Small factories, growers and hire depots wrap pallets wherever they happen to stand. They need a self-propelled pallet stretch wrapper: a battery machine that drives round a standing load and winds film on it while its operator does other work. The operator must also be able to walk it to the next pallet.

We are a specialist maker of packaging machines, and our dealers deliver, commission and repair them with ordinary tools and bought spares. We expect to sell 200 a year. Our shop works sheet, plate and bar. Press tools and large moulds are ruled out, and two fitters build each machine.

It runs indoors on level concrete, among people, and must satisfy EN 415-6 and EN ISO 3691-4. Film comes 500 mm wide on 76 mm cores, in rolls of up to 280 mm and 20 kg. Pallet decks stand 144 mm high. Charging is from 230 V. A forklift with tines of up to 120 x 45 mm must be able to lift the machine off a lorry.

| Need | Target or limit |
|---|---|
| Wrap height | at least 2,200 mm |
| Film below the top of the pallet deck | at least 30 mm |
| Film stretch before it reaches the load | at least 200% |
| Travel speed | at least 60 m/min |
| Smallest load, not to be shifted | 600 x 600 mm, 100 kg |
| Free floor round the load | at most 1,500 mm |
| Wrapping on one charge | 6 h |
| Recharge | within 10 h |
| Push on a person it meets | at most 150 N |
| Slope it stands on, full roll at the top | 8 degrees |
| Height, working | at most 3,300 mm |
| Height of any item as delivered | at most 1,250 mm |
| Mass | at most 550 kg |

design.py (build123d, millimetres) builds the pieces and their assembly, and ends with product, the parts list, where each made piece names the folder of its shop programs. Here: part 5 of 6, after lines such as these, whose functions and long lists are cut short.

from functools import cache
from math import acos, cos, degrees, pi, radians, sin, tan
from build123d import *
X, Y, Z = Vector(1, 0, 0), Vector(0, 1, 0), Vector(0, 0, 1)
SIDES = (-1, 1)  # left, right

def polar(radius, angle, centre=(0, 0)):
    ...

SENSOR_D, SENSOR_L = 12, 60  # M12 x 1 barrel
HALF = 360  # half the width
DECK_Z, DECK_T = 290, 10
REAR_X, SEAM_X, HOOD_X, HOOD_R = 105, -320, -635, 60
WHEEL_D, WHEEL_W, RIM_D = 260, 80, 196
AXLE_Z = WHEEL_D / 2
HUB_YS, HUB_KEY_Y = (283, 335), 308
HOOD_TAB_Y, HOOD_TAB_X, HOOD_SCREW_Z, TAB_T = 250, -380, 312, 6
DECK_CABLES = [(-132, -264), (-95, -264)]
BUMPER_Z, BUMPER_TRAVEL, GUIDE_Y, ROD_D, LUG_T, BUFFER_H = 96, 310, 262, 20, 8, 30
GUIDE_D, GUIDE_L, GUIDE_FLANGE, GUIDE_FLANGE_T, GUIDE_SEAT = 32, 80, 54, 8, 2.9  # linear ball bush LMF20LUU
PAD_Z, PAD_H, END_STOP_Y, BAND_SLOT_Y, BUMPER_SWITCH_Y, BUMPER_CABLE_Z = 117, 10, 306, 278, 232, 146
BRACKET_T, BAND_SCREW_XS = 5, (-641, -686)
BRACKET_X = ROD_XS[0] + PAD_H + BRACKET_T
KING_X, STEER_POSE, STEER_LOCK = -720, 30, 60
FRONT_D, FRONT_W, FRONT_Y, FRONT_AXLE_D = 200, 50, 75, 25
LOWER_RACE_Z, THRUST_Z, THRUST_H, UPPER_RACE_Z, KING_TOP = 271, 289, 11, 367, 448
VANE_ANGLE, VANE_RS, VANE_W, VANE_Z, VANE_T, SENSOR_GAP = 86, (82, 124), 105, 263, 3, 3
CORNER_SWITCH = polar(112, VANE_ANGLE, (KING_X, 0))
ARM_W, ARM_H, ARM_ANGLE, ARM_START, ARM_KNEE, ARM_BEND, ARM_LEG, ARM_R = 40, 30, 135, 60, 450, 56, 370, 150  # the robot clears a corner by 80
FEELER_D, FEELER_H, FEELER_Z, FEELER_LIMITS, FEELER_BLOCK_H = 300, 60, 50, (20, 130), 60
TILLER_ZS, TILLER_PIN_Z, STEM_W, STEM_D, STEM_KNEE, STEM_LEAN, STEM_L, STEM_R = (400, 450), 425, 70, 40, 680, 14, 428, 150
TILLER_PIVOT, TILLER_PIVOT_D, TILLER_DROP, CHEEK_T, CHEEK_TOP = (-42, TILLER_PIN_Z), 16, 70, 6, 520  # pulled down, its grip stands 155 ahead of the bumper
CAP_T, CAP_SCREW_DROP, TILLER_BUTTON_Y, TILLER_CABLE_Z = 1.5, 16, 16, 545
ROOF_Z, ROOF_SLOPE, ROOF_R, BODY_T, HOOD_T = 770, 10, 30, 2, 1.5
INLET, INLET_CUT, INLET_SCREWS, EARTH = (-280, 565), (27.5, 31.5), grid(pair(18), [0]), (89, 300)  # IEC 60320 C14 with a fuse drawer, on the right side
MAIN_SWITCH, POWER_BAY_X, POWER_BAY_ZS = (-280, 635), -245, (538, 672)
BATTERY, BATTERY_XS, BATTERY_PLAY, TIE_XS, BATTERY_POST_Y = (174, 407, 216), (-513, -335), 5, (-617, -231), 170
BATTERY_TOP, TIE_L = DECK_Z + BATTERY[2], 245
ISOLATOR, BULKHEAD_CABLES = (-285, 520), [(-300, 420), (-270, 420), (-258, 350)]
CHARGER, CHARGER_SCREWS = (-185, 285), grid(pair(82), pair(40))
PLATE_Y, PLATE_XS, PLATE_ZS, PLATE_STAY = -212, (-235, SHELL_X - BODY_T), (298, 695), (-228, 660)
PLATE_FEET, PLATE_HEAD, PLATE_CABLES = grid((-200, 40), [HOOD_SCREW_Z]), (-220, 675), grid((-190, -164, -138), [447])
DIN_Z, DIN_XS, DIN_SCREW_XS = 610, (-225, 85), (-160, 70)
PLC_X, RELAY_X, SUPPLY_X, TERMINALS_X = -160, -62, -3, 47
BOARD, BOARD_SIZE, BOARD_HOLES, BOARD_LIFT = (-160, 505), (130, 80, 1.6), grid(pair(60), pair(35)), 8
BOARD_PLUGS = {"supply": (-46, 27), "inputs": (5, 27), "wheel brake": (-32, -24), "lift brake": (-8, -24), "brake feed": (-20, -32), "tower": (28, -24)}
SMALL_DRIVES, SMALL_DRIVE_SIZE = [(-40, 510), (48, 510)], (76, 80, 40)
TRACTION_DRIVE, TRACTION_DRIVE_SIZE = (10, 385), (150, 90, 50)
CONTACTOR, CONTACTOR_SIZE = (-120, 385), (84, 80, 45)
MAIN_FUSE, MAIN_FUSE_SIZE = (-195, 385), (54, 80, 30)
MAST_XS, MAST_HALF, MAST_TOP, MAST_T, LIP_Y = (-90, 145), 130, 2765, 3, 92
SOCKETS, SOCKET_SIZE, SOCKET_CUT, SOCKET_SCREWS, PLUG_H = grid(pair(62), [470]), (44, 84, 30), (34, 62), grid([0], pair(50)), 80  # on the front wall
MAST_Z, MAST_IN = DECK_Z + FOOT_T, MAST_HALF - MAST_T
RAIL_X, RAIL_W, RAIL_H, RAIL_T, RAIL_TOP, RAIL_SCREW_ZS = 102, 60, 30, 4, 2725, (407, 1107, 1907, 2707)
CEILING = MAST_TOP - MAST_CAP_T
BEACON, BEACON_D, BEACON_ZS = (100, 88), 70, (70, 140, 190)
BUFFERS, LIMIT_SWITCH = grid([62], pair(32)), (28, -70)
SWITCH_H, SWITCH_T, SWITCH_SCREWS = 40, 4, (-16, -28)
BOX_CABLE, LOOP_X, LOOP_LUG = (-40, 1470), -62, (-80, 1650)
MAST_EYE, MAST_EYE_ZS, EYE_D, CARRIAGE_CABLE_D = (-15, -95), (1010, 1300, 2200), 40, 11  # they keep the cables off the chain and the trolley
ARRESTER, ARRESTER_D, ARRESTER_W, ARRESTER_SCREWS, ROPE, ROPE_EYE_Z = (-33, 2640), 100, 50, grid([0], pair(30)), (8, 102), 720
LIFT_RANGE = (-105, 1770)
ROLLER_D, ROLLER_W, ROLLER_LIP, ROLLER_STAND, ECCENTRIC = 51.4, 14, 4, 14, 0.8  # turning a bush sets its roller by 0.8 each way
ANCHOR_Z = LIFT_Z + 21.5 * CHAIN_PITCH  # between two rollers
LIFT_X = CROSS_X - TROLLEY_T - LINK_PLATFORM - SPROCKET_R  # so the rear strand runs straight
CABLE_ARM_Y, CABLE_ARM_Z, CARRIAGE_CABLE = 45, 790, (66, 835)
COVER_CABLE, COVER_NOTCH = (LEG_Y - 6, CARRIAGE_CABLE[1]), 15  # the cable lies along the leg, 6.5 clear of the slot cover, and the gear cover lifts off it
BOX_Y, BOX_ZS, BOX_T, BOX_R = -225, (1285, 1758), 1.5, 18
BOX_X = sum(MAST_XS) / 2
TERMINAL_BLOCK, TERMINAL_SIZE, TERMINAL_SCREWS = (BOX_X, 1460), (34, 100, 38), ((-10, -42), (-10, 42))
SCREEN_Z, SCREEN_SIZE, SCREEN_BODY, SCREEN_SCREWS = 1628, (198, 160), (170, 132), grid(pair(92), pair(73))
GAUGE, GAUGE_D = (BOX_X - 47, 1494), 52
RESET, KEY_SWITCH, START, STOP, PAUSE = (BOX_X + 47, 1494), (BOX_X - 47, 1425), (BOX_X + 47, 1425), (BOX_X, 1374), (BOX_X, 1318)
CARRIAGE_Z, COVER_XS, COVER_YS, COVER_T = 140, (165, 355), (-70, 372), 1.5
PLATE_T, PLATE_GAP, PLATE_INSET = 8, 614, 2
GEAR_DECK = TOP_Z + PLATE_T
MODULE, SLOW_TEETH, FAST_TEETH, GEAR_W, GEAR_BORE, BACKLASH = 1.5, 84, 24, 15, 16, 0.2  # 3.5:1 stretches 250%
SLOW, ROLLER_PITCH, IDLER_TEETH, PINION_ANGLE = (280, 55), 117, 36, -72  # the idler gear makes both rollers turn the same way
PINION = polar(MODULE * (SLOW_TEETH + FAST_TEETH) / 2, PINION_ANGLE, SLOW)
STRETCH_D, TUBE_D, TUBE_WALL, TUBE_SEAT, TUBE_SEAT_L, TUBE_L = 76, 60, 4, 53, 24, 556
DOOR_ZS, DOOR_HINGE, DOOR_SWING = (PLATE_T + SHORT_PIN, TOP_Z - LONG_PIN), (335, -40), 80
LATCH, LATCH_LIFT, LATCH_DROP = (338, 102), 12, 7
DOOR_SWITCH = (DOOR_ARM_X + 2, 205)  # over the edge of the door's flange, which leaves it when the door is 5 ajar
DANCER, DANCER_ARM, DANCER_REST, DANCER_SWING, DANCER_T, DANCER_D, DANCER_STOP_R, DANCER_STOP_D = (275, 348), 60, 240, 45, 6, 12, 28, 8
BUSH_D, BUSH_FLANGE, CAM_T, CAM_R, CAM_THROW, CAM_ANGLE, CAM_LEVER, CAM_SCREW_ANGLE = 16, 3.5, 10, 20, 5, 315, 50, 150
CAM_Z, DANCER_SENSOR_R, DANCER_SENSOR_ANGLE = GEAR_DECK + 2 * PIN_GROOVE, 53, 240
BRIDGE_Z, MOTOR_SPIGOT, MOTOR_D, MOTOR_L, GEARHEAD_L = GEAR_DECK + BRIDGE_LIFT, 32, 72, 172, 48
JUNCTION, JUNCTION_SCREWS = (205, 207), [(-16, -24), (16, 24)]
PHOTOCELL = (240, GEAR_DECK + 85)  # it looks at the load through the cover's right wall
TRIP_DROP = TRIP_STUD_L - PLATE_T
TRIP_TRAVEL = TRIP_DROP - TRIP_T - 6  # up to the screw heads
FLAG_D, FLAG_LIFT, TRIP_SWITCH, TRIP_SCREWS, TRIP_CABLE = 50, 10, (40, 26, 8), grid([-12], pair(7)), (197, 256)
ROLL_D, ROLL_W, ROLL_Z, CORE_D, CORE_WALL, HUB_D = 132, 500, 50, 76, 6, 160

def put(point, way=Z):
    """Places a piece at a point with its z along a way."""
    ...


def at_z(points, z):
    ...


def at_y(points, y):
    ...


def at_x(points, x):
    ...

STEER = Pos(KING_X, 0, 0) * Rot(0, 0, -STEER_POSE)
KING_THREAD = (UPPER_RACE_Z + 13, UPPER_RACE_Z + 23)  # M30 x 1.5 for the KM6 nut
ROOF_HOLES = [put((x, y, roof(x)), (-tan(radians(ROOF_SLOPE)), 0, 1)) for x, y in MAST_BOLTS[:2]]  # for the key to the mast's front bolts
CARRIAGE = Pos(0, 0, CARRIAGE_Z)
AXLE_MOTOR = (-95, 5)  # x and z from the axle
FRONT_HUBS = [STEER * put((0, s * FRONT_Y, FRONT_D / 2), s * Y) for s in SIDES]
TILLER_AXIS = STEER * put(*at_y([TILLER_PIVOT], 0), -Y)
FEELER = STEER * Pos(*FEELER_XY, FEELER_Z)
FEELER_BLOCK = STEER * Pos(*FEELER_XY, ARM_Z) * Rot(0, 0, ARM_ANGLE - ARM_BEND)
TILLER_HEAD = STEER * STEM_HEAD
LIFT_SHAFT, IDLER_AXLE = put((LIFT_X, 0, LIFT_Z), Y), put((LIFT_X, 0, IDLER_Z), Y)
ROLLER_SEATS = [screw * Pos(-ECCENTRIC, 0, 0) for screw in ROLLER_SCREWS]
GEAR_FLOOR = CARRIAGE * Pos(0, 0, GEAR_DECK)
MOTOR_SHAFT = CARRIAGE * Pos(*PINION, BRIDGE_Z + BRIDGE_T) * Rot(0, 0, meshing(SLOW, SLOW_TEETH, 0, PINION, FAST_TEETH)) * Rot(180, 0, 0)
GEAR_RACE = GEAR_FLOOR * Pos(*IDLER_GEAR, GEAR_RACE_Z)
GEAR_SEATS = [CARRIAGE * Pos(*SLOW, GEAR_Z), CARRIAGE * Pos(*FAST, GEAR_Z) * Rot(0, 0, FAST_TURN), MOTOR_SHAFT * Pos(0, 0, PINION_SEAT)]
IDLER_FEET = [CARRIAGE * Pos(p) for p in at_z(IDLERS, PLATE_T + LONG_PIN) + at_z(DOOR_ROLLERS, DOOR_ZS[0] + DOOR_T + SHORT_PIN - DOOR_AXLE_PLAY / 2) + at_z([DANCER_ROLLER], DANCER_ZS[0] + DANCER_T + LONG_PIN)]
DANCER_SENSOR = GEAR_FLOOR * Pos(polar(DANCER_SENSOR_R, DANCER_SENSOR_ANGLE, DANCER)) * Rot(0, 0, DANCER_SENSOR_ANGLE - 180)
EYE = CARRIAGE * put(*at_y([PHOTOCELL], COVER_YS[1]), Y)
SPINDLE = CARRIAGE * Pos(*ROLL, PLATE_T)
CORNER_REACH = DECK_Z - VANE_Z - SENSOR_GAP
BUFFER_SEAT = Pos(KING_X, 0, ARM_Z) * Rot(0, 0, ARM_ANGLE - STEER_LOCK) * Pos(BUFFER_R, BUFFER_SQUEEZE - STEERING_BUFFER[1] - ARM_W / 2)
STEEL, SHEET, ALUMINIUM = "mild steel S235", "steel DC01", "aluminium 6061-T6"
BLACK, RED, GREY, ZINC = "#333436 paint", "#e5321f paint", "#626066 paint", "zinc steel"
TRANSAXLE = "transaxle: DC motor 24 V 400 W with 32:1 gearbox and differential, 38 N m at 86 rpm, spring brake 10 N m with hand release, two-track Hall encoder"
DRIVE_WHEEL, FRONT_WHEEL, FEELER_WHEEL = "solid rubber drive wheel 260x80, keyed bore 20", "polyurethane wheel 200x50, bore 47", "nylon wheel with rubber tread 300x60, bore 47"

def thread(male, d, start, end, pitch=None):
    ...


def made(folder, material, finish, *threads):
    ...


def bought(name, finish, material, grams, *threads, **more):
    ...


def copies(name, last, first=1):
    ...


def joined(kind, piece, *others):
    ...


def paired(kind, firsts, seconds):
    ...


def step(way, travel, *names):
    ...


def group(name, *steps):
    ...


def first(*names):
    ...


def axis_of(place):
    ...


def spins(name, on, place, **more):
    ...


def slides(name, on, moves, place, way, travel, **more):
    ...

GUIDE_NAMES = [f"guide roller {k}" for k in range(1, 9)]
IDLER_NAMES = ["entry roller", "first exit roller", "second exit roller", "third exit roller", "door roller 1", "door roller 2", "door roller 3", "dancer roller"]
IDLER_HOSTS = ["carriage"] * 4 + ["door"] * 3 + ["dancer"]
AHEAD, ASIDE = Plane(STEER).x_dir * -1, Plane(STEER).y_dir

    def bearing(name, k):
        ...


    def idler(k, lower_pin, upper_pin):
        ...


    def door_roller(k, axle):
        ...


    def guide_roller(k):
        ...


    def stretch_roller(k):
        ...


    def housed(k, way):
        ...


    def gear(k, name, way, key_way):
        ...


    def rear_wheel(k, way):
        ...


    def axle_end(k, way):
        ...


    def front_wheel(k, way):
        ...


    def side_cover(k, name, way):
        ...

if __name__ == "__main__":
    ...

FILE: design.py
    ORDER = [
        # the chassis is welded upside down, and takes its axle and steering on the stand
        group("chassis", first("Deck-1"), step(-Z, 80, *copies("Cross beam", 2), *copies("Mast nut", 4)), step(-Z, 270, "Left skirt-1", "Right skirt-1"), step(-Z, 270, "Front plate-1"), step(-Z, 200, *copies("Axle hanger", 2)), step(-Z, 270, "Apron-1"),
              step(-Z, 200, "Counterweight-1"), step(-Z, 160, "Buffer lug-1", *copies("Bumper stop", 2)), step(-Y, 60, "Wing wall-1"), step(Y, 60, "Wing wall-2"), step(-X, 300, *copies("Wing top", 2)), step(Z, 70, *copies("Hood tab", 4), *copies("Plate tab", 2), *copies("Battery cleat", 8)),
              step(X, 20, *copies("Bumper pad", 2)), step(-X, 25, *copies("Bumper buffer", 2), *copies("Bumper switch", 2), *copies("Cable bushing", 10, 9)), step(Plane(BUFFER_SEAT).y_dir, 20, "Steering buffer-1"),
              group("bumper", first("Bumper bracket-1"), step(-Y, 20, "Bumper band-1"), step(X, 200, "Bumper bracket-2"), step(-Y, 10, *copies("Band washer", 2)), step(Y, 10, *copies("Band washer", 4, 3)),
                    step(-Y, 35, *copies("Band screw", 2)), step(Y, 35, *copies("Band screw", 4, 3)), step(Y, 20, *copies("Band nut", 2)), step(-Y, 20, *copies("Band nut", 4, 3)),
                    step(X, 20, *copies("Bumper guide", 2)), step(X, 90, *copies("Bumper guide screw with thread lock", 8)), step(X, 110, *copies("Bumper rod", 2)), step(X, 410, *copies("Bumper spring", 2)), step(X, 20, *copies("Rod lug", 2))),
              step(-Z, 160, "@bumper"), step(-X, 30, *copies("Bumper rod screw with thread lock", 2)), step(-X, 30, *copies("Rod lug screw with thread lock", 4)),
              step(-Z, 150, "Drive axle-1", *copies("Half shaft", 2)), step(-Z, 60, *copies("Saddle clamp", 2)), step(-Z, 50, *copies("Saddle screw with thread lock", 4)), *rear_wheel(1, -Y), *rear_wheel(2, Y),
              group("steering head", first("Steering housing-1"), step(Z, 20, *bearing("Upper kingpin bearing", 1)), step(-Z, 40, "Thrust bearing shaft ring-1", "Thrust bearing housing ring-1"),
                    step(-Z, 25, *bearing("Lower kingpin bearing", 1))),
              step(Z, 30, "@steering head"), step(Z, 30, *copies("Housing screw", 4)),
              group("stop", first("Stop post-1"), step(-Z, 40, "Stop sleeve-1")), step(-Z, 40, "@stop"), step(Z, 30, "Stop post screw-1"), step(-Z, 20, "Spring post-2"),
              group("fork", first("Kingpin-1"), step(Z, 250, "Steering crown-1"), step(Z, 20, "Steering vane-1"), step(ASIDE, 160, "Front axle-1"), step(-Z, 25, "Front axle set screw with thread lock-1"),
                    *front_wheel(1, -ASIDE), *front_wheel(2, ASIDE), step(Z, 20, "Spring post-1")),
              step(-Z, 250, "@fork"), step(Z, 80, "Kingpin nut-1"), step(-X, 120, "Steering spring-1"),
              step(Z, 45, "Corner switch-1", "Cable bushing-1", "Small cable grip-1")),
        first("@chassis"),
        # power and body
        step(Z, 250, "Battery-1"), step(Z, 250, "Battery-2"), step(Z, 30, "Battery bar-1"), step(Z, 260, *copies("Tie rod", 2)), step(Z, 30, *copies("Tie rod nut", 2)), step(Z, 80, "Charger-1"), step(Z, 20, *copies("Charger screw", 4)),
        group("body", first("Body shell-1"), step(-X, 40, "Bulkhead-1"), step(-Z, 400, "Plate stay-1"), step(-X, 10, *copies("Panel nut", 5)), step(X, 30, "Rating plate-1"), step(X, 30, *copies("Bulkhead nut", 2)),
              step(Y, 30, "Mains inlet-1"), step(Y, 15, *copies("Inlet screw", 2)), step(-Y, 30, *copies("Inlet nut", 2)), {"put": ["Main switch-1"], "path": [(0, -200, 0), (0, 0, -400)]}, step(Y, 40, "Main switch nut-1"),
              step(-X, 25, "Isolating plug-1", *copies("Cable bushing", 5, 3)), step(-X, 55, *copies("Isolating plug screw", 2))),
        step(Z, 300, "@body"),
        *[{"put": names, "path": [(0, 0, 20), (-40, 0, 0), (0, side * 160, 0)]} for side, names in zip(SIDES, ([*copies("Body screw", 2)], [*copies("Body screw", 4, 3)]))],
        *[{"put": names, "path": [(0, 0, 20), (30, 0, 70), (0, side * 160, 0)]} for side, names in zip(SIDES, ([*copies("Body screw", 6, 5)], [*copies("Body screw", 8, 7)]))],
        *[{"put": [name], "path": [(0, 0, 20), (-40, 0, 0), (0, 160, 0)]} for name in ("Earth lock washer-1", "Earth lug-1", "Earth screw-1")],
        group("electrics", first("Electrical plate-1"), step(Y, 15, *copies("Board standoff", 4), *copies("Plate nut", 12)), step(-X, 10, "Panel nut-6"),
              step(-Y, 20, "DIN rail-1", "Lift drive-1", "Film drive-1", "Traction drive-1", "Main contactor-1", "Main fuse-1", "Interface board-1"), step(-Y, 12, *copies("DIN rail screw", 2), *copies("Unit screw with thread lock", 10), *copies("Board screw", 4)), step(-Y, 15, *copies("Cable bushing", 8, 6))),
        {"put": ["@electrics"], "path": [(-12, 0, 0), (0, -170, 0)]}, step(-Y, 10, *copies("Plate washer", 3)), step(-Y, 20, *copies("Plate screw", 3)), step(X, 20, "Panel screw-6"),
        *[step(-Y, 160, unit) for unit in ("Fuse terminals-1", "Control supply-1", "Safety relay-1", "PLC-1")],
        # the mast is welded and coated, then fitted out lying flat; its nuts and grommets go in after the coat
        group("mast", first("Mast foot-1"), step(Z, 30, "Slot cover tab-1"), step(-Y, 140, "Left mast half-1"), step(Y, 150, "Chain lug-1", *copies("Mast eye", 3), *copies("Mast wall nut", 4), *copies("Terminal nut", 2)),
              step(Z, 15, "Cable grip-1", *copies("Mast grommet", 3)), step(X, 10, *copies("Hatch nut", 2), *copies("Socket nut", 2)), step(-X, 10, *copies("Strip nut", 4)),
              group("right mast half", first("Right mast half-1"), step(X, 10, *copies("Hatch nut", 4, 3), *copies("Socket nut", 4, 3))), step(Y, 140, "@right mast half"),
              step(Z, 2500, *copies("Guide rail", 2)), step(-Y, 15, *copies("Rail screw with thread lock", 4)), step(Y, 15, *copies("Rail screw with thread lock", 8, 5)), step(X, 10, "Corner strip-1"), step(X, 20, *copies("Strip screw", 4)),
              step(Z, 15, *copies("Lift buffer", 2)), step(Z, 60, "Switch bracket-1"), {"put": [*copies("Switch bracket screw", 2)], "path": [(0, 0, 70), (0, 70, 0), (250, 0, 0)]}, step(-X, 35, "Lift limit switch-1"),
              group("lift bearing", first("Bearing housing-5"), step(Y, 20, *bearing("Lift bearing", 1))), {"put": ["@lift bearing"], "path": [(0, 20, 0), (0, 0, 60), (0, 100, 0), (250, 0, 0)]}, step(-Y, 25, *copies("Lift bearing screw with thread lock", 3)),
              group("lift shaft", first("Lift shaft-1"), step(X, 12, "Sprocket key-1", "Gearbox key-1"), step(-Y, 160, "Lift sprocket-1"), step(-X, 20, "Sprocket set screw with thread lock-1")),
              step(Y, 280, "@lift shaft"), step(Y, 100, "Lift gearmotor-1", "Lift gearmotor output-1"), step(-Y, 20, *copies("Gearmotor screw with thread lock", 4)),
              step(Y, 10, "Lift shaft washer-1"), step(Y, 25, "Lift shaft screw with thread lock-1"),
              group("trolley", first("Trolley plate-1"), step(X, 30, *copies("Trolley leg", 2)), step(X, 30, "Mounting plate-1"), step(-X, 30, "Chain carrier-1"), step(-X, 20, "Chain anchor-1", "Rope lug-1"),
                    step(Z, 15, "Cable grip-2"), step(-X, 15, "Cable grip-3"), *[s for k in range(1, 9) for s in guide_roller(k)]),
              step(Z, 2400, "@trolley"), step(Z, 2500, "Slot cover-1"), step(Z, 200, "Fall arrester-1"), step(Y, 25, *copies("Arrester screw with thread lock", 2), "Key hole plug-1"),
              step(Z, 50, "Cap cleat-1"), step(Y, 15, *copies("Cap cleat screw", 3)),
              group("mast head", first("Mast cap-1"), step(Z, 20, "Lifting lug-1"), step(-Z, 15, *copies("Lift buffer", 4, 3)), step(-Z, 60, "Switch bracket-2"), step(-Z, 70, *copies("Switch bracket screw", 4, 3)), step(-X, 35, "Lift limit switch-2"),
                    group("idler", first("Idler sprocket-1", "Idler sprocket inner ring-1"), step(Y, 60, "Idler axle-1"), step(-X, 25, *copies("Idler clip", 2)), step(Z, 30, *copies("Tensioner stud with thread lock", 2))),
                    step(-Z, 80, "@idler"), step(Z, 30, *copies("Tensioner nut", 2)), step(Z, 30, *copies("Tensioner nut", 4, 3)), step(Z, 20, "Beacon base-1", "Beacon lens-1", "Beacon horn-1")),
              step(Z, 130, "@mast head"), step(-Y, 15, *copies("Mast cap screw", 3)), step(X, 15, "Mast cap screw-4", *copies("Slot cover screw", 4)),
              step(Z, 10, *copies("Cap washer", 2)), step(Z, 25, *copies("Cap top screw with thread lock", 2)),
              # the chain's ends are joined and screwed to the trolley through the lower hand hole
              {"put": ["Lift chain-1"], "in_place": "threaded"}, *[{"put": [name], "path": [(0, 10 * side, 0), (-200, 0, 0)]} for side, name in zip(SIDES, copies("Chain link plate", 2))],
              step(-X, 200, *copies("Chain anchor screw with thread lock", 4)), step(-Y, 15, "Cable bushing-2"),
              step(-X, 20, "Hatch cover-1", *copies("Mast socket", 2)), step(-X, 20, *copies("Hatch screw", 4), *copies("Socket screw", 4))),
        # it slides in from the rear, and comes off the same way with only the right panel removed
        {"put": ["@mast"], "path": [(0, 0, 3), (400, 0, 0)]}, step(Z, 500, *copies("Mast bolt", 4)), step(axis_of(ROOF_HOLES[0]), 10, *copies("Roof plug", 2)),
        {"put": ["Mast plug-1"], "path": [(-25, 0, 0), (0, 0, 110), (0, 480, 0)]}, {"put": ["Mast plug-2"], "path": [(-25, 0, 0), (0, 480, 0)]},
        *side_cover(1, "Left panel-1", -Y), *side_cover(2, "Right panel-1", Y), step(X, 20, *copies("Panel screw", 5)),
        group("hood", first("Hood wall-1"), step(Z, 20, "Hood top-1")), step(Z, 450, "@hood"), step(-Y, 30, "Hood pull-1"), step(Y, 30, "Hood pull-2"), step(-X, 15, *copies("Hood screw", 2)),
        # tiller and feeler
        group("tiller block", first("Tiller block-1"), step(-AHEAD, 20, "Tiller lug-1"), step(-ASIDE, 20, "Spring pin-3")), step(Z, 60, "@tiller block"),
        group("tiller", first("Tiller stem-1"), step(-ASIDE, 20, "Tiller grip-1", "Tiller cheek-1"), step(ASIDE, 20, "Tiller grip-2", "Tiller cheek-2"), step(-AHEAD, 20, "Tiller lug-2"), step(-ASIDE, 20, "Spring pin-4", "Small cable grip-2"),
              group("buttons", first("Button cap-1"), step(axis_of(TILLER_HEAD), 40, *copies("Drive button", 2)), step(-axis_of(TILLER_HEAD), 40, *copies("Drive button nut", 2))), step(axis_of(TILLER_HEAD), 40, "@buttons"),
              *[step(Plane(TILLER_HEAD).x_dir * s, 12, name) for s, name in zip(SIDES, copies("Button cap screw", 2))]),
        step(Z, 120, "@tiller"), step(-ASIDE, 100, "Tiller pivot-1", "Tiller pin-1"), step(AHEAD, 30, *copies("Tiller clip", 2)), step(-ASIDE, 60, "Tiller spring-1"),
        group("feeler", first("Feeler arm-1"), step(Plane(FEELER_BLOCK).x_dir, 20, "Feeler block-1"), step(-Z, 150, "Feeler pin-1"), *axle_end(4, Z), step(Plane(FEELER_BLOCK).x_dir, 10, "Feeler lock nut-1"),
              step(Plane(FEELER_BLOCK).x_dir, 30, "Feeler lock screw-1"),
              group("feeler wheel", first("Feeler wheel-1", "Feeler tyre-1"), step(-Z, 30, *bearing("Feeler bearing", 1)), step(Z, 45, "Wheel spacer-3"), step(Z, 20, *bearing("Feeler bearing", 2))),
              step(-Z, 70, "@feeler wheel"), *axle_end(3, -Z)),
        step(Vector(polar(1, ARM_ANGLE - STEER_POSE)), 400, "@feeler"), step(Z, 40, *copies("Arm sleeve", 3)), step(Z, 10, *copies("Feeler arm washer", 3)), step(Z, 50, *copies("Feeler arm screw", 3)),
        # control box
        group("box back", first("Box back-1"), step(Z, 10, *copies("Box nut", 2)), step(-Z, 10, *copies("Box nut", 4, 3))), step(-Y, 30, "@box back"),
        step(-Y, 15, *copies("Box mounting screw", 4), "Terminal block-1"), step(-Y, 55, *copies("Terminal block screw", 2)),
        group("control box", first("Box cover-1"), step(-Z, 10, "Box end-1"), step(Z, 10, "Box end-2"), step(-Y, 45, "Touch panel-1", "Touch panel gasket-1", "Touch panel glass-1"), step(Y, 12, *copies("Touch panel screw", 4)),
              step(-Y, 10, "Emergency stop disc-1"), step(-Y, 50, "Battery gauge-1", "Reset button-1", "Start button-1", "Pause button-1", "Key switch-1", "Key switch contacts-1", "Emergency stop button-1"), step(Y, 50, "Gauge nut-1", *copies("Button nut", 5))),
        step(-Y, 110, "@control box"), step(-Z, 12, *copies("Box screw", 2)), step(Z, 12, *copies("Box screw", 4, 3)),
        # the film head is built on a bench and slid on to the spine
        step(X, 20, "Spine-1"), step(X, 25, *copies("Mounting screw", 4)),
        group("film head", first("Bottom plate-1"), *housed(1, Z), *housed(2, Z), step(-Z, 25, *copies("Lower housing screw", 6)), step(Z, 20, *copies("Side bar", 2), "Dancer bush-1", "Door stop pin-1", *copies("Trip switch", 2)),
              step(Z, 25, *copies("Trip switch screw", 4), "Door rest screw with thread lock-1"), step(-Z, 25, *copies("Lower bar screw", 4)), stretch_roller(1), stretch_roller(2), step(Z, 30, "@stretch roller 1"), step(Z, 30, "@stretch roller 2"),
              group("dancer", first("Dancer shaft-1"), step(-Z, 30, "Dancer arm-1"), step(Z, 80, "Dancer arm-2"), idler(8, "Long pin-9", "Short pin-1"), step(-Y, 60, "@idler 8"),
                    step(-Z, 20, "Dancer roller screw-1"), step(Z, 20, "Dancer roller screw-2")),
              step(Z, 30, "@dancer"), *[s for k in (1, 2, 3, 4) for s in (idler(k, f"Long pin-{2 * k - 1}", f"Long pin-{2 * k}"), step(Z, 20, f"@idler {k}"))],
              group("door", first("Door-1"), step(-X, 80, "Door tube-1"), step(X, 20, "Door handle-1"), step(-X, 15, *copies("Door handle screw", 2)),
                    *[s for k in (5, 6, 7) for s in (door_roller(k, f"Door axle-{k - 4}"), step(-X, 60, f"@idler {k}"))],
                    step(-Z, 15, *copies("Door roller screw with thread lock", 3), "Short pin-2"), step(Z, 15, *copies("Door roller screw with thread lock", 6, 4), "Door pin-1")),
              step(Z, 640, "@door"), step(-Z, 20, *copies("Lower pin screw", 5)), step(Z, 20, "Film spindle-1"), step(-Z, 30, "Spindle screw with thread lock-1"),
              group("trip plate", first("Trip plate-1"), step(Z, 20, "Roll base-1"), step(-Z, 40, *copies("Trip plate stud", 4))), step(-Z, 60, "@trip plate"), step(Z, 20, *copies("Trip plate washer", 2), *copies("Flag spacer", 2)),
              step(Z, 20, *copies("Trip flag", 2)), step(Z, 30, *copies("Trip plate screw with thread lock", 2), *copies("Flag screw with thread lock", 2)),
              group("top plate", first("Top plate-1"), step(Z, 20, *copies("Cover tab", 2), "Spring pin-2", "Gear stud-1"), *housed(3, -Z), *housed(4, -Z), step(Z, 25, *copies("Upper housing screw", 6), "Small cable grip-3"), step(-Z, 25, "Dancer bush-2", "Dancer stop pin-1")),
              step(Z, 80, "@top plate"), step(Z, 25, *copies("Upper bar screw", 4), *copies("Upper pin screw", 4), "Door pin screw with thread lock-1"), *gear(1, "Slow gear-1", Z, X), *gear(2, "Fast gear-1", Z, Plane(GEAR_SEATS[1]).x_dir),
              group("idler gear", first("Idler gear-1"), step(-Z, 20, *bearing("Idler gear bearing", 1))), step(Z, 25, "@idler gear"), step(Z, 10, "Gear stud washer-1"), step(Z, 20, "Gear stud screw with thread lock-1"),

              step(Z, 45, *copies("Bridge post", 4), "Door switch-1", "Junction box-1"), step(Z, 50, *copies("Junction box screw", 2)),
              group("cam", first("Dancer cam-1"), step(-Z, 15, "Spring pin-1")), step(Z, 40, "@cam"), step(Vector(polar(1, CAM_SCREW_ANGLE)), 25, "Cam set screw with thread lock-1"), step(-X, 80, "Dancer spring-1"),
              step(Z, 60, "Switch bracket-3"), step(Z, 15, *copies("Switch bracket screw", 6, 5)), step(Vector(polar(1, DANCER_SENSOR_ANGLE)), 35, "Dancer sensor-1"),
              group("film motor", first("Motor bridge-1"), step(Z, 40, "Film gearmotor-1", "Film gearmotor output-1"), step(-Z, 15, *copies("Film motor screw with thread lock", 4)), *gear(3, "Fast gear-2", -Z, Plane(MOTOR_SHAFT).x_dir)),
              step(Z, 60, "@film motor"), step(Z, 15, *copies("Bridge screw with thread lock", 4)), group("latch", first("Latch pin-1"), step(-X, 20, "Latch clip-1")), step(Z, 60, "@latch"), step(Z, 130, "Latch spring-1"),
              step(Z, 520, "Roll brake washer-1"),
              group("hub", first("Roll hub-1"), step(Z, 10, "Core driver-1"), step(Z, 25, *copies("Core driver screw", 2))), step(Z, 520, "@hub"), step(Z, 460, "Roll thrust washer-1"), step(Z, 460, "Roll brake spring-1"),
              step(Z, 430, "Roll brake collar-1"), step(X, 15, "Collar set screw with thread lock-1"), step(Z, 60, "Roll cone-1"), step(-X, 25, "Spindle clip-1")),
        step(X, 60, "@film head"), step(-Z, 55, *copies("Lower spine screw", 4)), step(Z, 25, *copies("Upper spine screw", 4)), step(Z, 20, *copies("Cover post", 3)),
        group("cover", first("Gear cover-1"), step(Z, 20, "Turret wall-1"), step(Z, 20, "Turret top-1"), step(Y, 60, "Photocell-1"), step(-Y, 56, "Photocell nut-1"),
              step(-Z, 100, "Notch trim-1")),
        step(Z, 250, "@cover"), step(Z, 15, *copies("Cover screw", 3), "Latch knob-1"), step(-Y, 15, "Cover side screw-1"), step(X, 15, "Cover side screw-2"), step(Z, 480, "Film core-1", "Film roll-1"),
    ]

    SKIRTS = ["Left skirt-1", "Right skirt-1"]
    JOINS = [
        # MIG welds of the chassis, mast, trolley, steering and dancer; TIG tacks on the thin covers
        *joined("weld", "Deck-1", *copies("Cross beam", 2), *copies("Mast nut", 4), *SKIRTS, "Front plate-1", "Apron-1", *copies("Axle hanger", 2), *copies("Hood tab", 4), *copies("Battery cleat", 8)),
        *joined("weld", "Deck-1", "Buffer lug-1", *copies("Plate tab", 2)),
        *joined("weld", "Front plate-1", *SKIRTS, "Counterweight-1"), *paired("weld", SKIRTS * 2, [*copies("Wing wall", 2), *copies("Bumper stop", 2)]), *paired("weld", [*copies("Wing wall", 2)], [*copies("Wing top", 2)]),
        *joined("weld", "Mast foot-1", "Left mast half-1", "Right mast half-1", "Slot cover tab-1"), *joined("weld", "Left mast half-1", "Right mast half-1", "Chain lug-1", *copies("Mast eye", 3)),
        *joined("weld", "Trolley plate-1", *copies("Trolley leg", 2), "Chain carrier-1", "Chain anchor-1", "Rope lug-1"), *joined("weld", "Mounting plate-1", *copies("Trolley leg", 2)), *joined("weld", "Steering crown-1", "Kingpin-1", "Steering vane-1"),
        *joined("weld", "Tiller stem-1", *copies("Tiller cheek", 2), "Tiller lug-2", *copies("Tiller grip", 2)), *joined("weld", "Tiller block-1", "Tiller lug-1"),
        *joined("weld", "Door-1", "Door tube-1"), *joined("weld", "Top plate-1", *copies("Cover tab", 2)), *joined("weld", "Feeler arm-1", "Feeler block-1"), *joined("weld", "Dancer shaft-1", *copies("Dancer arm", 2)),
        *joined("weld", "Bulkhead-1", "Body shell-1", "Plate stay-1"), *joined("weld", "Hood wall-1", "Hood top-1"), *joined("weld", "Box cover-1", *copies("Box end", 2)),
        *joined("weld", "Gear cover-1", "Turret wall-1"), *joined("weld", "Turret top-1", "Turret wall-1"), *joined("weld", "Trip plate-1", "Roll base-1"), *joined("weld", "Mast cap-1", "Lifting lug-1"),
        # bonded
        *joined("glue", "Body shell-1", "Rating plate-1"), *joined("glue", "Stop post-1", "Stop sleeve-1"), *joined("glue", "Bottom plate-1", "Roll brake washer-1"),
        *paired("overmould", [*copies("Roller tube", 2)], [*copies("Roller sleeve", 2)]), *joined("glue", "Touch panel gasket-1", "Touch panel-1", "Touch panel glass-1"),
        *paired("press", [*copies("Roller tube", 2)] * 2, [*copies("Foot journal", 2), *copies("Drive journal", 2)]), *joined("press", "Tiller block-1", "Tiller pin-1"),
        *paired("press", ["Bottom plate-1", "Top plate-1"] * 2, [*copies("Dancer bush", 2), "Door stop pin-1", "Dancer stop pin-1"]), *joined("press", "Body shell-1", *copies("Panel nut", 5), *copies("Roof plug", 2)),
        *joined("press", "Electrical plate-1", "Panel nut-6", *copies("Board standoff", 4), *copies("Plate nut", 12)), *joined("rests", "Film core-1", "Roll hub-1"),
        *paired("press", ["Deck-1", "Left mast half-1"] + ["Bulkhead-1"] * 3 + ["Electrical plate-1"] * 3 + ["Front plate-1"] * 2, [*copies("Cable bushing", 10)]),
        *paired("press", ["Dancer cam-1", "Top plate-1", *copies("Tiller lug", 2)], [*copies("Spring pin", 4)]), *joined("press", "Trip plate-1", *copies("Trip plate stud", 4)), *paired("press", [*copies("Drive wheel", 2)], [*copies("Hub cap", 2)]),
        *joined("press", "Left mast half-1", *copies("Hatch nut", 2), *copies("Socket nut", 2)), *joined("press", "Right mast half-1", *copies("Hatch nut", 4, 3), *copies("Socket nut", 4, 3), "Key hole plug-1"),
        *paired("press", ["Deck-1", "Tiller stem-1", "Top plate-1"], [*copies("Small cable grip", 3)]), *paired("press", [*copies("Mast eye", 3)], [*copies("Mast grommet", 3)]),
        *paired("press", ["Chain lug-1", "Chain carrier-1", "Trolley plate-1"], [*copies("Cable grip", 3)]), *joined("clamp", "Gear cover-1", "Notch trim-1"),
        *joined("press", "Left mast half-1", *copies("Mast wall nut", 4), *copies("Terminal nut", 2), *copies("Strip nut", 4)), *joined("press", "Bulkhead-1", *copies("Bulkhead nut", 2)), *joined("press", "Box back-1", *copies("Box nut", 4)),
        *paired("press", [*copies("Guide roller", 8)], [*copies("Guide bearing outer ring", 8)]), *joined("press", "Steering housing-1", "Lower kingpin bearing outer ring-1"),
        *joined("press", "Kingpin-1", "Upper kingpin bearing inner ring-1"), *paired("press", [*copies("Bearing housing", 4)], [*copies("Stretch bearing outer ring", 4)]),
        *paired("press", [*copies("Foot journal", 2)], [*copies("Stretch bearing inner ring", 2)]), *paired("press", [*copies("Long pin", 9), "Short pin-1"], [*copies("Idler roller bearing inner ring", 8), *copies("Idler roller bearing inner ring", 16, 15)]),
        *paired("press", sorted([*copies("Idler roller", 8)] * 2), [*copies("Idler roller bearing outer ring", 16)]), *paired("press", sorted([*copies("Front wheel", 2)] * 2), [*copies("Front bearing outer ring", 4)]),
        *joined("press", "Feeler wheel-1", *copies("Feeler bearing outer ring", 2)), *joined("press", "Idler gear-1", "Idler gear bearing outer ring-1"), *joined("press", "Top plate-1", "Gear stud-1"),
        *[[unit, "DIN rail-1", "snap"] for unit in ("PLC-1", "Safety relay-1", "Control supply-1", "Fuse terminals-1")], *[[pull, "Hood wall-1", "snap"] for pull in copies("Hood pull", 2)],
    ]

    JOINTS = [
        spins("left wheel", "frame", put((0, -HALF + WHEEL_W / 2, AXLE_Z), -Y)),
        spins("right wheel", "frame", put((0, HALF - WHEEL_W / 2, AXLE_Z), -Y)),
        spins("steering", "frame", STEER * Pos(0, 0, THRUST_Z), range=(STEER_POSE - STEER_LOCK, STEER_POSE + STEER_LOCK), holds_by="load"),
        spins("tiller", "steering", TILLER_AXIS, range=(0, TILLER_DROP)),
        *[spins(f"{name} front wheel", "steering", hub) for name, hub in zip(("left", "right"), FRONT_HUBS)],
        slides("feeler height", "steering", "feeler pin", FEELER_BLOCK, Z, [z - FEELER_Z for z in FEELER_LIMITS], holds_by=["Feeler lock screw-1", "Feeler pin-1"]),
        spins("feeler wheel", "feeler pin", FEELER * Pos(0, 0, FEELER_H / 2)),
        slides("bumper", "frame", "bumper", Pos(BRACKET_X + GUIDE_L / 2, 0, BUMPER_Z), X, (0, BUMPER_TRAVEL)),
        slides("lift", "frame", "carriage", Pos(RAIL_X, 0, ANCHOR_Z), Z, LIFT_RANGE),
        spins("lift shaft", "frame", LIFT_SHAFT),
        spins("idler sprocket", "frame", IDLER_AXLE),
        *[spins(name, "carriage", seat * Pos(0, 0, ROLLER_STAND + 5)) for name, seat in zip(GUIDE_NAMES, ROLLER_SEATS)],
        *[spins(name, "carriage", Pos(seat.position)) for name, seat in zip(("slow roller", "fast roller", "film drive"), GEAR_SEATS)],
        spins("idler gear", "carriage", GEAR_RACE),
        slides("latch", "carriage", "latch", GEAR_FLOOR * Pos(LATCH), Z, (0, LATCH_LIFT)),
        spins("door", "carriage", CARRIAGE * Pos(*DOOR_HINGE, DOOR_ZS[0]), range=(-DOOR_SWING, 0), after={"latch": LATCH_LIFT}, holds_by=["Latch pin-1", "Door-1"]),
        spins("dancer", "carriage", CARRIAGE * Pos(*DANCER, PLATE_T), range=(0, DANCER_SWING)),
        *[spins(name, host, foot) for name, host, foot in zip(IDLER_NAMES, IDLER_HOSTS, IDLER_FEET)],
        # it hangs by its weight, and what lies under the carriage lifts it
        slides("trip plate", "carriage", "trip plate", CARRIAGE * Pos(*SLOW, -TRIP_DROP), Z, (0, TRIP_TRAVEL), holds_by="load"),
        spins("film roll", "carriage", SPINDLE, holds_by=["Roll brake washer-1", "Roll hub-1"]),
    ]

    def stop(joint, at, *between):
        return {"joint": joint, "at": at, "between": between}

    def spring(copy, fixed, moving):
        return {"copy": copy, "from": (fixed[0], tuple(fixed[1])), "to": (moving[0], tuple(moving[1]))}

    def wrapping(way, height, seconds, **more):
        """It drives along the load and pays out film while the carriage goes to a height."""
        def turns(d):
            return round(way / (pi * d) * 360)
        moves = {"left front wheel": turns(FRONT_D), "right front wheel": -turns(FRONT_D), "feeler wheel": turns(FEELER_D), "film drive": -turns(STRETCH_D),
                 "film roll": -turns(ROLL_D * SLOW_TEETH / FAST_TEETH)}
        return {"move": {"roll": way, "lift": height, **moves, **more}, "seconds": seconds, "steady": True}

    def cable(d, colour, *way):
        """A cable round the corners of a way, bent at 3.2 diameters; a name among the corners is the body that carries the following ones."""
        body, corners = "frame", []
        for item in way:
            if isinstance(item, str):
                body = item
            else:
                corners.append((body, Vector(item)))
        legs = [(b[1] - a[1]).normalized() for a, b in zip(corners, corners[1:])]
        through = [(*corners[0], legs[0])]
        for (body, corner), before, after in zip(corners[1:], legs, legs[1:]):
            back = 3.2 * d * tan(radians(before.get_angle(after)) / 2)
            through += [(body, corner - before * back, before), (body, corner + after * back, after)] if back > 0.2 else [(body, corner, after)]
        through.append((*corners[-1], legs[-1]))
        return {"d": d, "finish": f"{colour} rubber", "through": [[body, tuple(p), tuple(heading)] for body, p, heading in through]}

    def rail_terminal(x, depth, row):
        return x, PLATE_Y - depth + 20, DIN_Z + row * 36

    def plc(k, row=-1):
        return rail_terminal(PLC_X + 10 * k, 75, row)

    def relay(k, row=-1):
        return rail_terminal(RELAY_X + 7 * k, 110, row)

    def supply(k, row=1):
        return rail_terminal(SUPPLY_X + 12 * k, 100, row)

    def fused(k, row=-1):
        return rail_terminal(TERMINALS_X + 9 * k, 60, row)

    def stud(centre, size, dx, row):
        return centre[0] + dx, PLATE_Y - 20, centre[1] + row * (size[1] / 2 - 4)

    def plug(name):
        return BOARD[0] + BOARD_PLUGS[name][0], PLATE_Y - BOARD_LIFT - BOARD_SIZE[2] - 9, BOARD[1] + BOARD_PLUGS[name][1]

    def out_to(y, terminal):
        return terminal, (terminal[0], y, terminal[2])

    def in_from(y, terminal):
        return out_to(y, terminal)[::-1]

    def jumper(d, colour, y, start, end):
        return cable(d, colour, *out_to(y, start), *in_from(y, end))

    def to_mast_plug(d, colour, y, terminal, k, dx=0, dz=0):
        x, z = PLATE_CABLES[k]
        return cable(d, colour, *out_to(y, terminal), (x + dx, y, z + dz), (x + dx, SOCKETS[0][0] - SOCKET_SIZE[0] / 2, z + dz))

    def from_mast_socket(y, z, x):
        return (MAST_XS[0], y, z), (x, y, z)

    def over_lift_plug(x, z, plug_x):
        return (x, SOCKETS[1][0], z), (plug_x, SOCKETS[1][0], z), (plug_x, SOCKETS[1][0], SOCKET_TOP)

    def lift_lead(d, colour, y, z, reach):
        x = MAST_XS[0] - 16
        return cable(d, colour, (x, y, SOCKET_TOP), (x, y, z), (x, 183, z), (LIFT_X - reach, 183, z))

    def through_eyes(dx, dy):
        return [(MAST_EYE[0] + dx, MAST_EYE[1] + dy, z) for z in (MAST_EYE_ZS[0] - 30, MAST_EYE_ZS[1] + 30)]

    def into_box(inside, depth, dz):
        return at_z([(BOX_CABLE[0], inside), (BOX_CABLE[0], depth), (BOX_X - TERMINAL_SIZE[0] / 2, depth)], BOX_CABLE[1] + dz)

    def carried(place, *points):
        return [(place * Pos(p)).position for p in points]

    def side_leads(device, depth):
        x, edge = device[0], BOX_X + TERMINAL_SIZE[0] / 2 * (1 if device[0] > BOX_X else -1)
        return [cable(2, colour, (edge, -148, z), (x, -148, z), (x, BOX_Y + depth, z)) for colour, z in (("red", device[1] + 4), ("black", device[1] - 4))]

    def lower_leads(dx, device, depth):
        edge, z = TERMINAL_BLOCK[1] - TERMINAL_SIZE[1] / 2, device[1]
        return [cable(2, colour, (x, -148, edge), (x, -148, z), (x, BOX_Y + depth, z)) for colour, x in (("red", BOX_X + dx), ("black", BOX_X - dx))]

    def to_bumper_switch(y):
        tail = BRACKET_X - BRACKET_T - SENSOR_GAP - SENSOR_L
        return at_y([(-370, BUMPER_CABLE_Z), (tail - 20, BUMPER_CABLE_Z), (tail - 20, BUMPER_Z), (tail, BUMPER_Z)], y)

    def trip_lead(dx, *corners):
        x, y = TRIP_CABLE[0] + dx, TRIP_CABLE[1]
        return cable(4, "grey", "carriage", *at_z([*corners, (x, y)], CARRIAGE_Z + PLATE_T + 4), *at_z([(x, y), (x, JUNCTION[1] + 30)], HEAD + 18))

    POST_Z, SWITCH_X, HEAD = BATTERY_TOP + 6, LIMIT_SWITCH[0] - 35, CARRIAGE_Z + GEAR_DECK
    SWITCH_Y, INLET_Y, SOCKET_TOP = HALF - 2 * BODY_T - 45, HALF - BODY_T - 22, SOCKETS[1][1] + SOCKET_SIZE[1] / 2
    TRACTION, LIFTER, FEEDER = (TRACTION_DRIVE, TRACTION_DRIVE_SIZE), (SMALL_DRIVES[0], SMALL_DRIVE_SIZE), (SMALL_DRIVES[1], SMALL_DRIVE_SIZE)
    FUSE, BREAKER = (MAIN_FUSE, MAIN_FUSE_SIZE), (CONTACTOR, CONTACTOR_SIZE)
    LOOP = [["frame", (LOOP_X, LOOP_LUG[0], LOOP_LUG[1] - 5), (0, 0, -1)], ["frame", (LOOP_X, LOOP_LUG[0], LOOP_LUG[1] - 25), (0, 0, -1)],
            ["carriage", (LOOP_X, LOOP_LUG[0], CABLE_ARM_Z - 90), (0, 0, -1)], ["carriage", (LOOP_X, (LOOP_LUG[0] + CABLE_ARM_Y) / 2, CABLE_ARM_Z - 152), (0, 1, 0)],
            ["carriage", (LOOP_X, CABLE_ARM_Y, CABLE_ARM_Z - 90), (0, 0, 1)], ["carriage", (LOOP_X, CABLE_ARM_Y, CABLE_ARM_Z - 5), (0, 0, 1)]]
    RISER = cable(CARRIAGE_CABLE_D, "black", *from_mast_socket(-57, 452, -8), *through_eyes(7, 7),
                  (12, LOOP_LUG[0], LOOP_LUG[1] + 60), (LOOP_X, LOOP_LUG[0], LOOP_LUG[1] + 60), (LOOP_X, LOOP_LUG[0], LOOP_LUG[1] + TAB_T))
    TRAILER = cable(CARRIAGE_CABLE_D, "black", "carriage", (LOOP_X, CABLE_ARM_Y, CABLE_ARM_Z + TAB_T), (LOOP_X, CABLE_ARM_Y, CARRIAGE_CABLE[1]), (20, *CARRIAGE_CABLE), (75, *CARRIAGE_CABLE), (115, *COVER_CABLE), (212, *COVER_CABLE),
                    (*JUNCTION, HEAD + 84), (*JUNCTION, HEAD + 40))

    #   two 12 V 120 Ah batteries, with the main switch in the link between them > isolating plug > main fuses; 10 mm2
    #   24 V traction, 80 A main fuse > two main contactors in series > traction drive > fuse terminals; 10 mm2 all the way
    #     on from there to the lift drive (40 A fuse, 2 x 6 mm2) and the film drive (30 A fuse, 2 x 4 mm2)
    #   24 V control, 25 A main fuse > 4 mm2 > fuse terminals (5 A) > key switch > control supply > PLC, safety relay, interface board; 0.75 mm2
    #     with the key off nothing draws; the battery gauge's contact opens this rail at 21 V
    #   24 V charge, 15 A: fused 230 V inlet, earthed to shell and deck > charger > fuse terminals (20 A) > the same 4 mm2 lead
    #     the charger's interlock pair holds the safety relay off
    # Motors
    #   traction, 21 A and 63 A peak: traction drive 70 A; 2 x 6 mm2 through the deck; its gearing allows 70 m/min, the drive is set to 60; encoder to the safety relay, which stops the robot at 65
    #   lift, 18 A and 32 A peak: lift drive 40 A; 2 x 6 mm2 through the mast's right plug, with its brake and its encoder, which goes to the safety relay
    #   film, 11 A and 28 A peak: film drive 40 A; 2 x 4 mm2 through the mast's left plug and the carriage's hybrid cable, with the cores of its encoder and sensors
    # Interface board, fed by the control supply and switched by the PLC: wheel brake 1.2 A, lift brake 0.6 A, signal lamp and horn 0.1 A each
    #   each brake's plus also runs through an output of the safety relay, and a 48 V clamp lies across its coil, whichever of the two opens
    #   5 ms in the switch, 15 in the relay, 32 for the coil's current to die and 8 for the armature make the 60 ms
    # Safety relay, which drops both contactors and both brakes and reads the contactors' mirror contacts back; nine of its ten two-channel inputs are used:
    #   emergency stop, two bumper switches, two trip switches, door switch, corner switch, charger interlock, reset
    #   the guards conduct while all is well, so a broken lead or a single short stops the robot
    #   its outputs enable forward travel, downward lift and the film drive; a link tells the PLC which guard has tripped, and the encoders' counts
    #   to free a tripped bumper or trip plate, reset is pressed anew and held, for 5 s at most: contactors and that axis's brake come on, the three enables stay off,
    #     and the relay drops all again if an encoder shows forward, downward, or more than 6 m/min of travel or 2 m/min of lift
    #   while the corner switch is off the PLC slows to 15 m/min, 0.15 m/s2 sideways at full lock, and the relay stops a robot that doesn't within 0.8 s
    #     even 65 m/min gives only 0.9 at 28 degrees and 2.3 at the steering buffer, where 3 would tip it
    #   in reverse, PLC and relay always hold it to the same 15 m/min
    # PLC inputs: lift limits, dancer sensor (0 to 10 V), tiller buttons, start and pause; touch panel and safety relay on RS-485
    CABLES = [
        # batteries and drives
        cable(7, "red", (BATTERY_XS[1] + 9, BATTERY_POST_Y, POST_Z), *at_x([(BATTERY_POST_Y, POST_Z), (BATTERY_POST_Y, MAIN_SWITCH[1]), (SWITCH_Y, MAIN_SWITCH[1])], MAIN_SWITCH[0] - 12)),
        cable(7, "black", (BATTERY_XS[0], BATTERY_POST_Y + 9, POST_Z), (BATTERY_XS[0], 212, POST_Z), *at_x([(212, POST_Z), (212, MAIN_SWITCH[1]), (SWITCH_Y, MAIN_SWITCH[1])], MAIN_SWITCH[0] + 12)),
        cable(7, "red", (BATTERY_XS[0], -BATTERY_POST_Y - 9, POST_Z), (BATTERY_XS[0], -293, POST_Z), (SEAM_X - 41, -293, POST_Z)),
        cable(7, "black", (BATTERY_XS[1] - 9, -BATTERY_POST_Y, POST_Z), (-400, -BATTERY_POST_Y, POST_Z), (-400, -277, POST_Z), (SEAM_X - 41, -277, POST_Z)),
        cable(7, "red", (-352, -272, ISOLATOR[1] - 40), (-352, *BULKHEAD_CABLES[1]), (MAIN_FUSE[0], *BULKHEAD_CABLES[1]), stud(*FUSE, 0, 1)),
        cable(7, "black", (-352, -298, ISOLATOR[1] - 40), (-352, *BULKHEAD_CABLES[0]), (-280, *BULKHEAD_CABLES[0]), *in_from(-300, stud(*TRACTION, 50, 1))),
        jumper(7, "red", -318, stud(*FUSE, 6, -1), stud(*BREAKER, -8, -1)), jumper(7, "red", -263, stud(*BREAKER, -4, 1), stud(*TRACTION, -18, 1)),
        jumper(9, "black", -292, stud(*TRACTION, 24, 1), fused(2)), jumper(8, "black", -284, fused(-2), stud(*LIFTER, 8, -1)), jumper(6, "black", -315, fused(1), stud(*FEEDER, 12, -1)),
        cable(9, "black", *out_to(DECK_CABLES[1][1], stud(*TRACTION, -30, -1)), (*DECK_CABLES[1], 344), (*DECK_CABLES[1], 240), (AXLE_MOTOR[0], -130, 240), (AXLE_MOTOR[0], -130, AXLE_Z + 68)),
        cable(8, "black", *out_to(-285, stud(*LIFTER, -16, 1)), (-262, -285, 580), *over_lift_plug(-262, 580, -182)), lift_lead(8, "black", 76, 580, 84),
        to_mast_plug(CARRIAGE_CABLE_D, "black", -319, stud(*FEEDER, -8, 1), 2),
        {**RISER, "through": RISER["through"] + LOOP + TRAILER["through"]}, {"d": 20, "finish": "black plastic", "through": LOOP},  # in its energy chain
        # charger
        cable(7, "black", (INLET[0], INLET_Y, INLET[1]), (INLET[0], 300, INLET[1]), (INLET[0] - 2, CHARGER[1], 330), (CHARGER[0] - 72, CHARGER[1], 330)),
        cable(3.5, "green", *at_z([(INLET[0] + 9, INLET_Y), (INLET[0] + 9, 320), (35, EARTH[1])], INLET[1] + 10), *at_z([(35, EARTH[1]), (EARTH[0] - 17, EARTH[1])], DECK_Z + BODY_T + 3)),  # earth
        cable(6, "black", (-160, CHARGER[1] - 55, 330), (-160, 150, 330), (-160, 150, 560), (-248, 100, 560), (-248, -352, 560), *in_from(-352, fused(-1))),
        # control wiring on the plate
        jumper(4.5, "red", -270, stud(*FUSE, -7, -1), fused(0)), jumper(4, "grey", -308, fused(-1, 1), supply(1)),
        jumper(3, "grey", -354, supply(0), plc(2, 1)), jumper(3, "grey", -348, supply(-1), relay(2, 1)), jumper(3, "grey", -309, supply(-1, -1), plug("supply")),
        jumper(5, "grey", -333, plc(1), plug("inputs")), jumper(3, "grey", -302, plc(4), stud(*LIFTER, -4, -1)), jumper(3, "grey", -345, plc(-1, 1), stud(*FEEDER, 4, 1)),
        jumper(3, "grey", -278, plc(-5), stud(*TRACTION, 6, 1)),
        # the safety relay's outputs, its link to the PLC, and the charger's interlock
        jumper(3, "grey", -343, relay(0), stud(*BREAKER, 16, -1)), jumper(4, "grey", -322, relay(-4), plug("brake feed")), jumper(3, "grey", -312, relay(-3), stud(*TRACTION, 0, -1)),
        jumper(3, "grey", -327, relay(3), stud(*LIFTER, 0, 1)), jumper(3, "grey", -317, relay(4), stud(*FEEDER, 0, 1)),
        jumper(4, "grey", -315, relay(-4, 1), plc(3, 1)), cable(3, "grey", *out_to(-316, fused(1, 1)), (SUPPLY_X, -316, DIN_Z + 62), *in_from(-316, relay(1, 1))),
        # brakes and encoders
        cable(4, "grey", *out_to(-275, plug("wheel brake")), (-129, -275, 335), (-129, -261, 312), (-129, -261, 128), (AXLE_MOTOR[0], -242, 128), (AXLE_MOTOR[0], -215, 128)),
        cable(4, "grey", *out_to(-330, relay(-1)), (-122, -330, 335), (-129, -267, 318), (-129, -267, 115), (AXLE_MOTOR[0], -242, 115), (AXLE_MOTOR[0], -215, 115)),
        cable(4, "grey", *out_to(-262, plug("lift brake")), (-275, -262, 520), (-275, -225, 612), *over_lift_plug(-275, 612, -160)), lift_lead(4, "grey", 52, 612, 78),
        cable(4, "grey", *out_to(-321, relay(-1, 1)), (-250, -321, 634), *over_lift_plug(-250, 634, -140)), lift_lead(4, "grey", 45, 634, 78),
        # bumper, steering and tiller
        cable(4, "grey", *out_to(-328, relay(-2)), (-134, -328, 335), (-135, -267, 318), (-135, -267, BUMPER_CABLE_Z), *to_bumper_switch(-BUMPER_SWITCH_Y)),
        cable(4, "grey", *out_to(-338, relay(2)), (-142, -338, 330), (-135, -261, 326), (-135, -261, 195), (-370, -220, 195), (-370, BUMPER_SWITCH_Y, 195),
              *to_bumper_switch(BUMPER_SWITCH_Y)),
        cable(4, "grey", *out_to(-341, relay(4, 1)), (-250, -341, 354), (-270, -258, 354), (-615, -258, 354), (-615, -160, 308), (-615, -88, 308), (-660, -88, 308), (-660, -40, 340),
              (-660, CORNER_SWITCH[1], 340), (*CORNER_SWITCH, 340), (*CORNER_SWITCH, DECK_Z + SENSOR_L - CORNER_REACH)),
        cable(5, "black", *out_to(-321, plc(-1)), (-240, -321, 346), (-262, -258, 346), (-613, -258, 346), (-613, -160, 299), (-613, -101, 299), (-690, -101, 299), (-690, -101, 400),
              "steering", *carried(STEER, (TILLER_PIVOT[0], -70, 405)), "tiller", *carried(STEER, (0, -64, 490), (0, -64, TILLER_CABLE_Z), (0, 0, TILLER_CABLE_Z), (0, 0, STEM_KNEE)),
              *carried(TILLER_HEAD, (0, -TILLER_BUTTON_Y, -100), (0, -TILLER_BUTTON_Y, -27))),
        cable(2.5, "black", "tiller", *carried(TILLER_HEAD, (6, -TILLER_BUTTON_Y, -27), (6, -TILLER_BUTTON_Y, -45), (6, TILLER_BUTTON_Y, -45), (6, TILLER_BUTTON_Y, -27))),
        # to the mast's left plug: signal tower, both lift limits, the guards' cores, control box, key switch
        to_mast_plug(4, "grey", -278, plug("tower"), 1, -3, 3), to_mast_plug(4, "grey", -295, plc(2), 1, 3, 3), to_mast_plug(4, "grey", -331, plc(-2), 1, -3, -3),
        to_mast_plug(5, "grey", -337, relay(1), 1, 3, -3), to_mast_plug(9, "grey", -342, plc(0), 0, 0, -2.5), to_mast_plug(4, "red", -323, fused(2, 1), 0, 0, 4.5),
        # and on up the mast
        cable(4, "grey", *from_mast_socket(-73, 462, -10), (-10, -108, 462), (-10, -108, CEILING - 14), (-10, BEACON[1], CEILING - 14), (60, BEACON[1], CEILING - 22), (*BEACON, CEILING - 22), (*BEACON, MAST_TOP + 10)),
        cable(4, "grey", *from_mast_socket(-73, 478, -21), (-21, -108, 478), *at_z([(-21, -108), (-21, LIMIT_SWITCH[1]), (SWITCH_X, LIMIT_SWITCH[1])], CEILING - SWITCH_H)),
        cable(4, "grey", *from_mast_socket(LIMIT_SWITCH[1], 444, -26), (-26, LIMIT_SWITCH[1], MAST_Z + SWITCH_H), (SWITCH_X, LIMIT_SWITCH[1], MAST_Z + SWITCH_H)),
        cable(9, "grey", *from_mast_socket(-58, 490, -22), *through_eyes(-7, 4), *into_box(-88, -162, 2.5)),
        cable(4, "red", *from_mast_socket(-73, 470, -15.5), (-15.5, -109, 470), *through_eyes(-0.5, -14), (MAST_EYE[0], -116, BOX_CABLE[1] - 110), *into_box(-112, -150, -4.5)),
        # control box
        *side_leads(GAUGE, 40), *side_leads(RESET, 40), *side_leads(KEY_SWITCH, 40), *side_leads(START, 40), *lower_leads(8, STOP, 39), *lower_leads(3, PAUSE, 40),
        cable(5, "grey", (BOX_X, -150, TERMINAL_BLOCK[1] + TERMINAL_SIZE[1] / 2), (BOX_X, -150, SCREEN_Z), (BOX_X, BOX_Y + 34, SCREEN_Z)),
        # film head: motor, door switch, dancer sensor, trip switches
        cable(7, "black", "carriage", (195, JUNCTION[1] - 30, HEAD + 20), (195, 10, HEAD + 20), (235, PINION[1], HEAD + 96), (PINION[0] - MOTOR_D / 2 + 1, PINION[1], HEAD + 96)),
        cable(4, "grey", "carriage", (*DOOR_SWITCH, HEAD + 27), (*DOOR_SWITCH, HEAD + 58), (220, 190, HEAD + 58), (220, 190, HEAD + 40)),
        cable(4, "grey", "carriage", *carried(DANCER_SENSOR, (-30, 0, SWITCH_H), (-48, 0, SWITCH_H)), (218, JUNCTION[1] + 30, HEAD + 32)),
        trip_lead(-2.2, (284, -100), (249, -100), (249, -42), (187, -34), (187, 215), (195, 238)), trip_lead(2.2, (TRIP_CABLE[0] + 2.2, 274)),
        cable(4, "grey", "carriage", *carried(EYE, (0, 0, -55), (0, 0, -80)), (191, 222, CARRIAGE_Z + PHOTOCELL[1]), (191, 222, HEAD + 40)),
        # the fall arrester's rope, which its reel keeps taut
        {**cable(4, "grey", (*ROPE, ARRESTER[1] - 28), (*ROPE, ARRESTER[1] - 60), "carriage", (*ROPE, ROPE_EYE_Z + 50), (*ROPE, ROPE_EYE_Z + 18)), "finish": "steel"},
    ]


    product = {
        "name": "self-propelled pallet stretch wrapper robot",
        "yearly": 200,
        "pieces": {
            "Deck": made("deck", STEEL, BLACK),
            "Left skirt": made("left_skirt", STEEL, BLACK),
            "Right skirt": made("right_skirt", STEEL, BLACK),
            "Cross beam": made("cross_beam", STEEL, BLACK),
            "Front plate": made("front_plate", STEEL, BLACK),
            "Counterweight": made("counterweight", STEEL, BLACK),
            "Apron": made("apron", STEEL, BLACK),
            "Axle hanger": made("axle_hanger", STEEL, BLACK),
            "Wing wall": made("wing_wall", STEEL, BLACK),
            "Wing top": made("wing_top", STEEL, BLACK),
            "Rod lug": made("rod_lug", STEEL, ZINC),
            "Rod lug screw with thread lock": {"bought": "ISO4762 M8x20"},
            "Bumper stop": made("bumper_stop", STEEL, BLACK),
            "Hood tab": made("hood_tab", STEEL, BLACK),
            "Plate tab": made("hood_tab", STEEL, BLACK),
            "Buffer lug": made("buffer_lug", STEEL, BLACK),
            "Steering buffer": bought("rubber buffer 50x60 M10", "black rubber", "rubber", 170, thread(True, 10, -10, 0)),
            "Battery cleat": made("battery_cleat", STEEL, BLACK),
            "Drive axle": bought(TRANSAXLE, "dark grey paint", "aluminium", 18500),
            "Half shaft": bought(TRANSAXLE, "steel", "steel", 1200, thread(True, 16, HUB_YS[1] - 2, HALF - 1)),
            "Saddle clamp": made("saddle_clamp", STEEL, ZINC),
            "Saddle screw with thread lock": {"bought": "ISO4762 M10x40"},
            "Wheel key": bought("parallel key DIN 6885 A 6x6x40", "steel", "steel", 11),
            "Drive wheel": bought(DRIVE_WHEEL, "#56565a paint", "aluminium", 1900),
            "Drive tyre": bought(DRIVE_WHEEL, "black rubber", "rubber", 2100),
            "Wheel washer": {"bought": "ISO7089 M16", "finish": "blackened steel"},
            "Wheel nut": {"bought": "ISO7040 M16", "finish": "blackened steel"},
            "Hub cap": bought("push-in hub cap 190 mm", "#56565a plastic", "PP", 65),
            "Steering housing": made("steering_housing", STEEL, ZINC),
            "Housing screw": {"bought": "ISO4762 M8x20"},
            "Kingpin": made("kingpin", "structural steel S355", ZINC, thread(True, 30, *KING_THREAD, 1.5)),
            "Steering crown": made("steering_crown", STEEL, ZINC),
            "Steering vane": made("steering_vane", STEEL, ZINC),
            "Lower kingpin bearing inner ring": bought("ball bearing 6007-2RS 35x62x14", "steel", "steel", 50),
            "Lower kingpin bearing outer ring": bought("ball bearing 6007-2RS 35x62x14", "steel", "steel", 105),
            "Thrust bearing shaft ring": bought("thrust ball bearing 51106 30x47x11", "steel", "steel", 42),
            "Thrust bearing housing ring": bought("thrust ball bearing 51106 30x47x11", "steel", "steel", 22),
            "Upper kingpin bearing inner ring": bought("ball bearing 6006-2RS 30x55x13", "steel", "steel", 38),
            "Upper kingpin bearing outer ring": bought("ball bearing 6006-2RS 30x55x13", "steel", "steel", 78),

            "Kingpin nut": bought("self-locking bearing nut KM6 M30x1.5", "steel", "steel", 43, thread(False, 30, 0, 7, 1.5)),
            "Front axle": made("front_axle", "steel C45", ZINC),
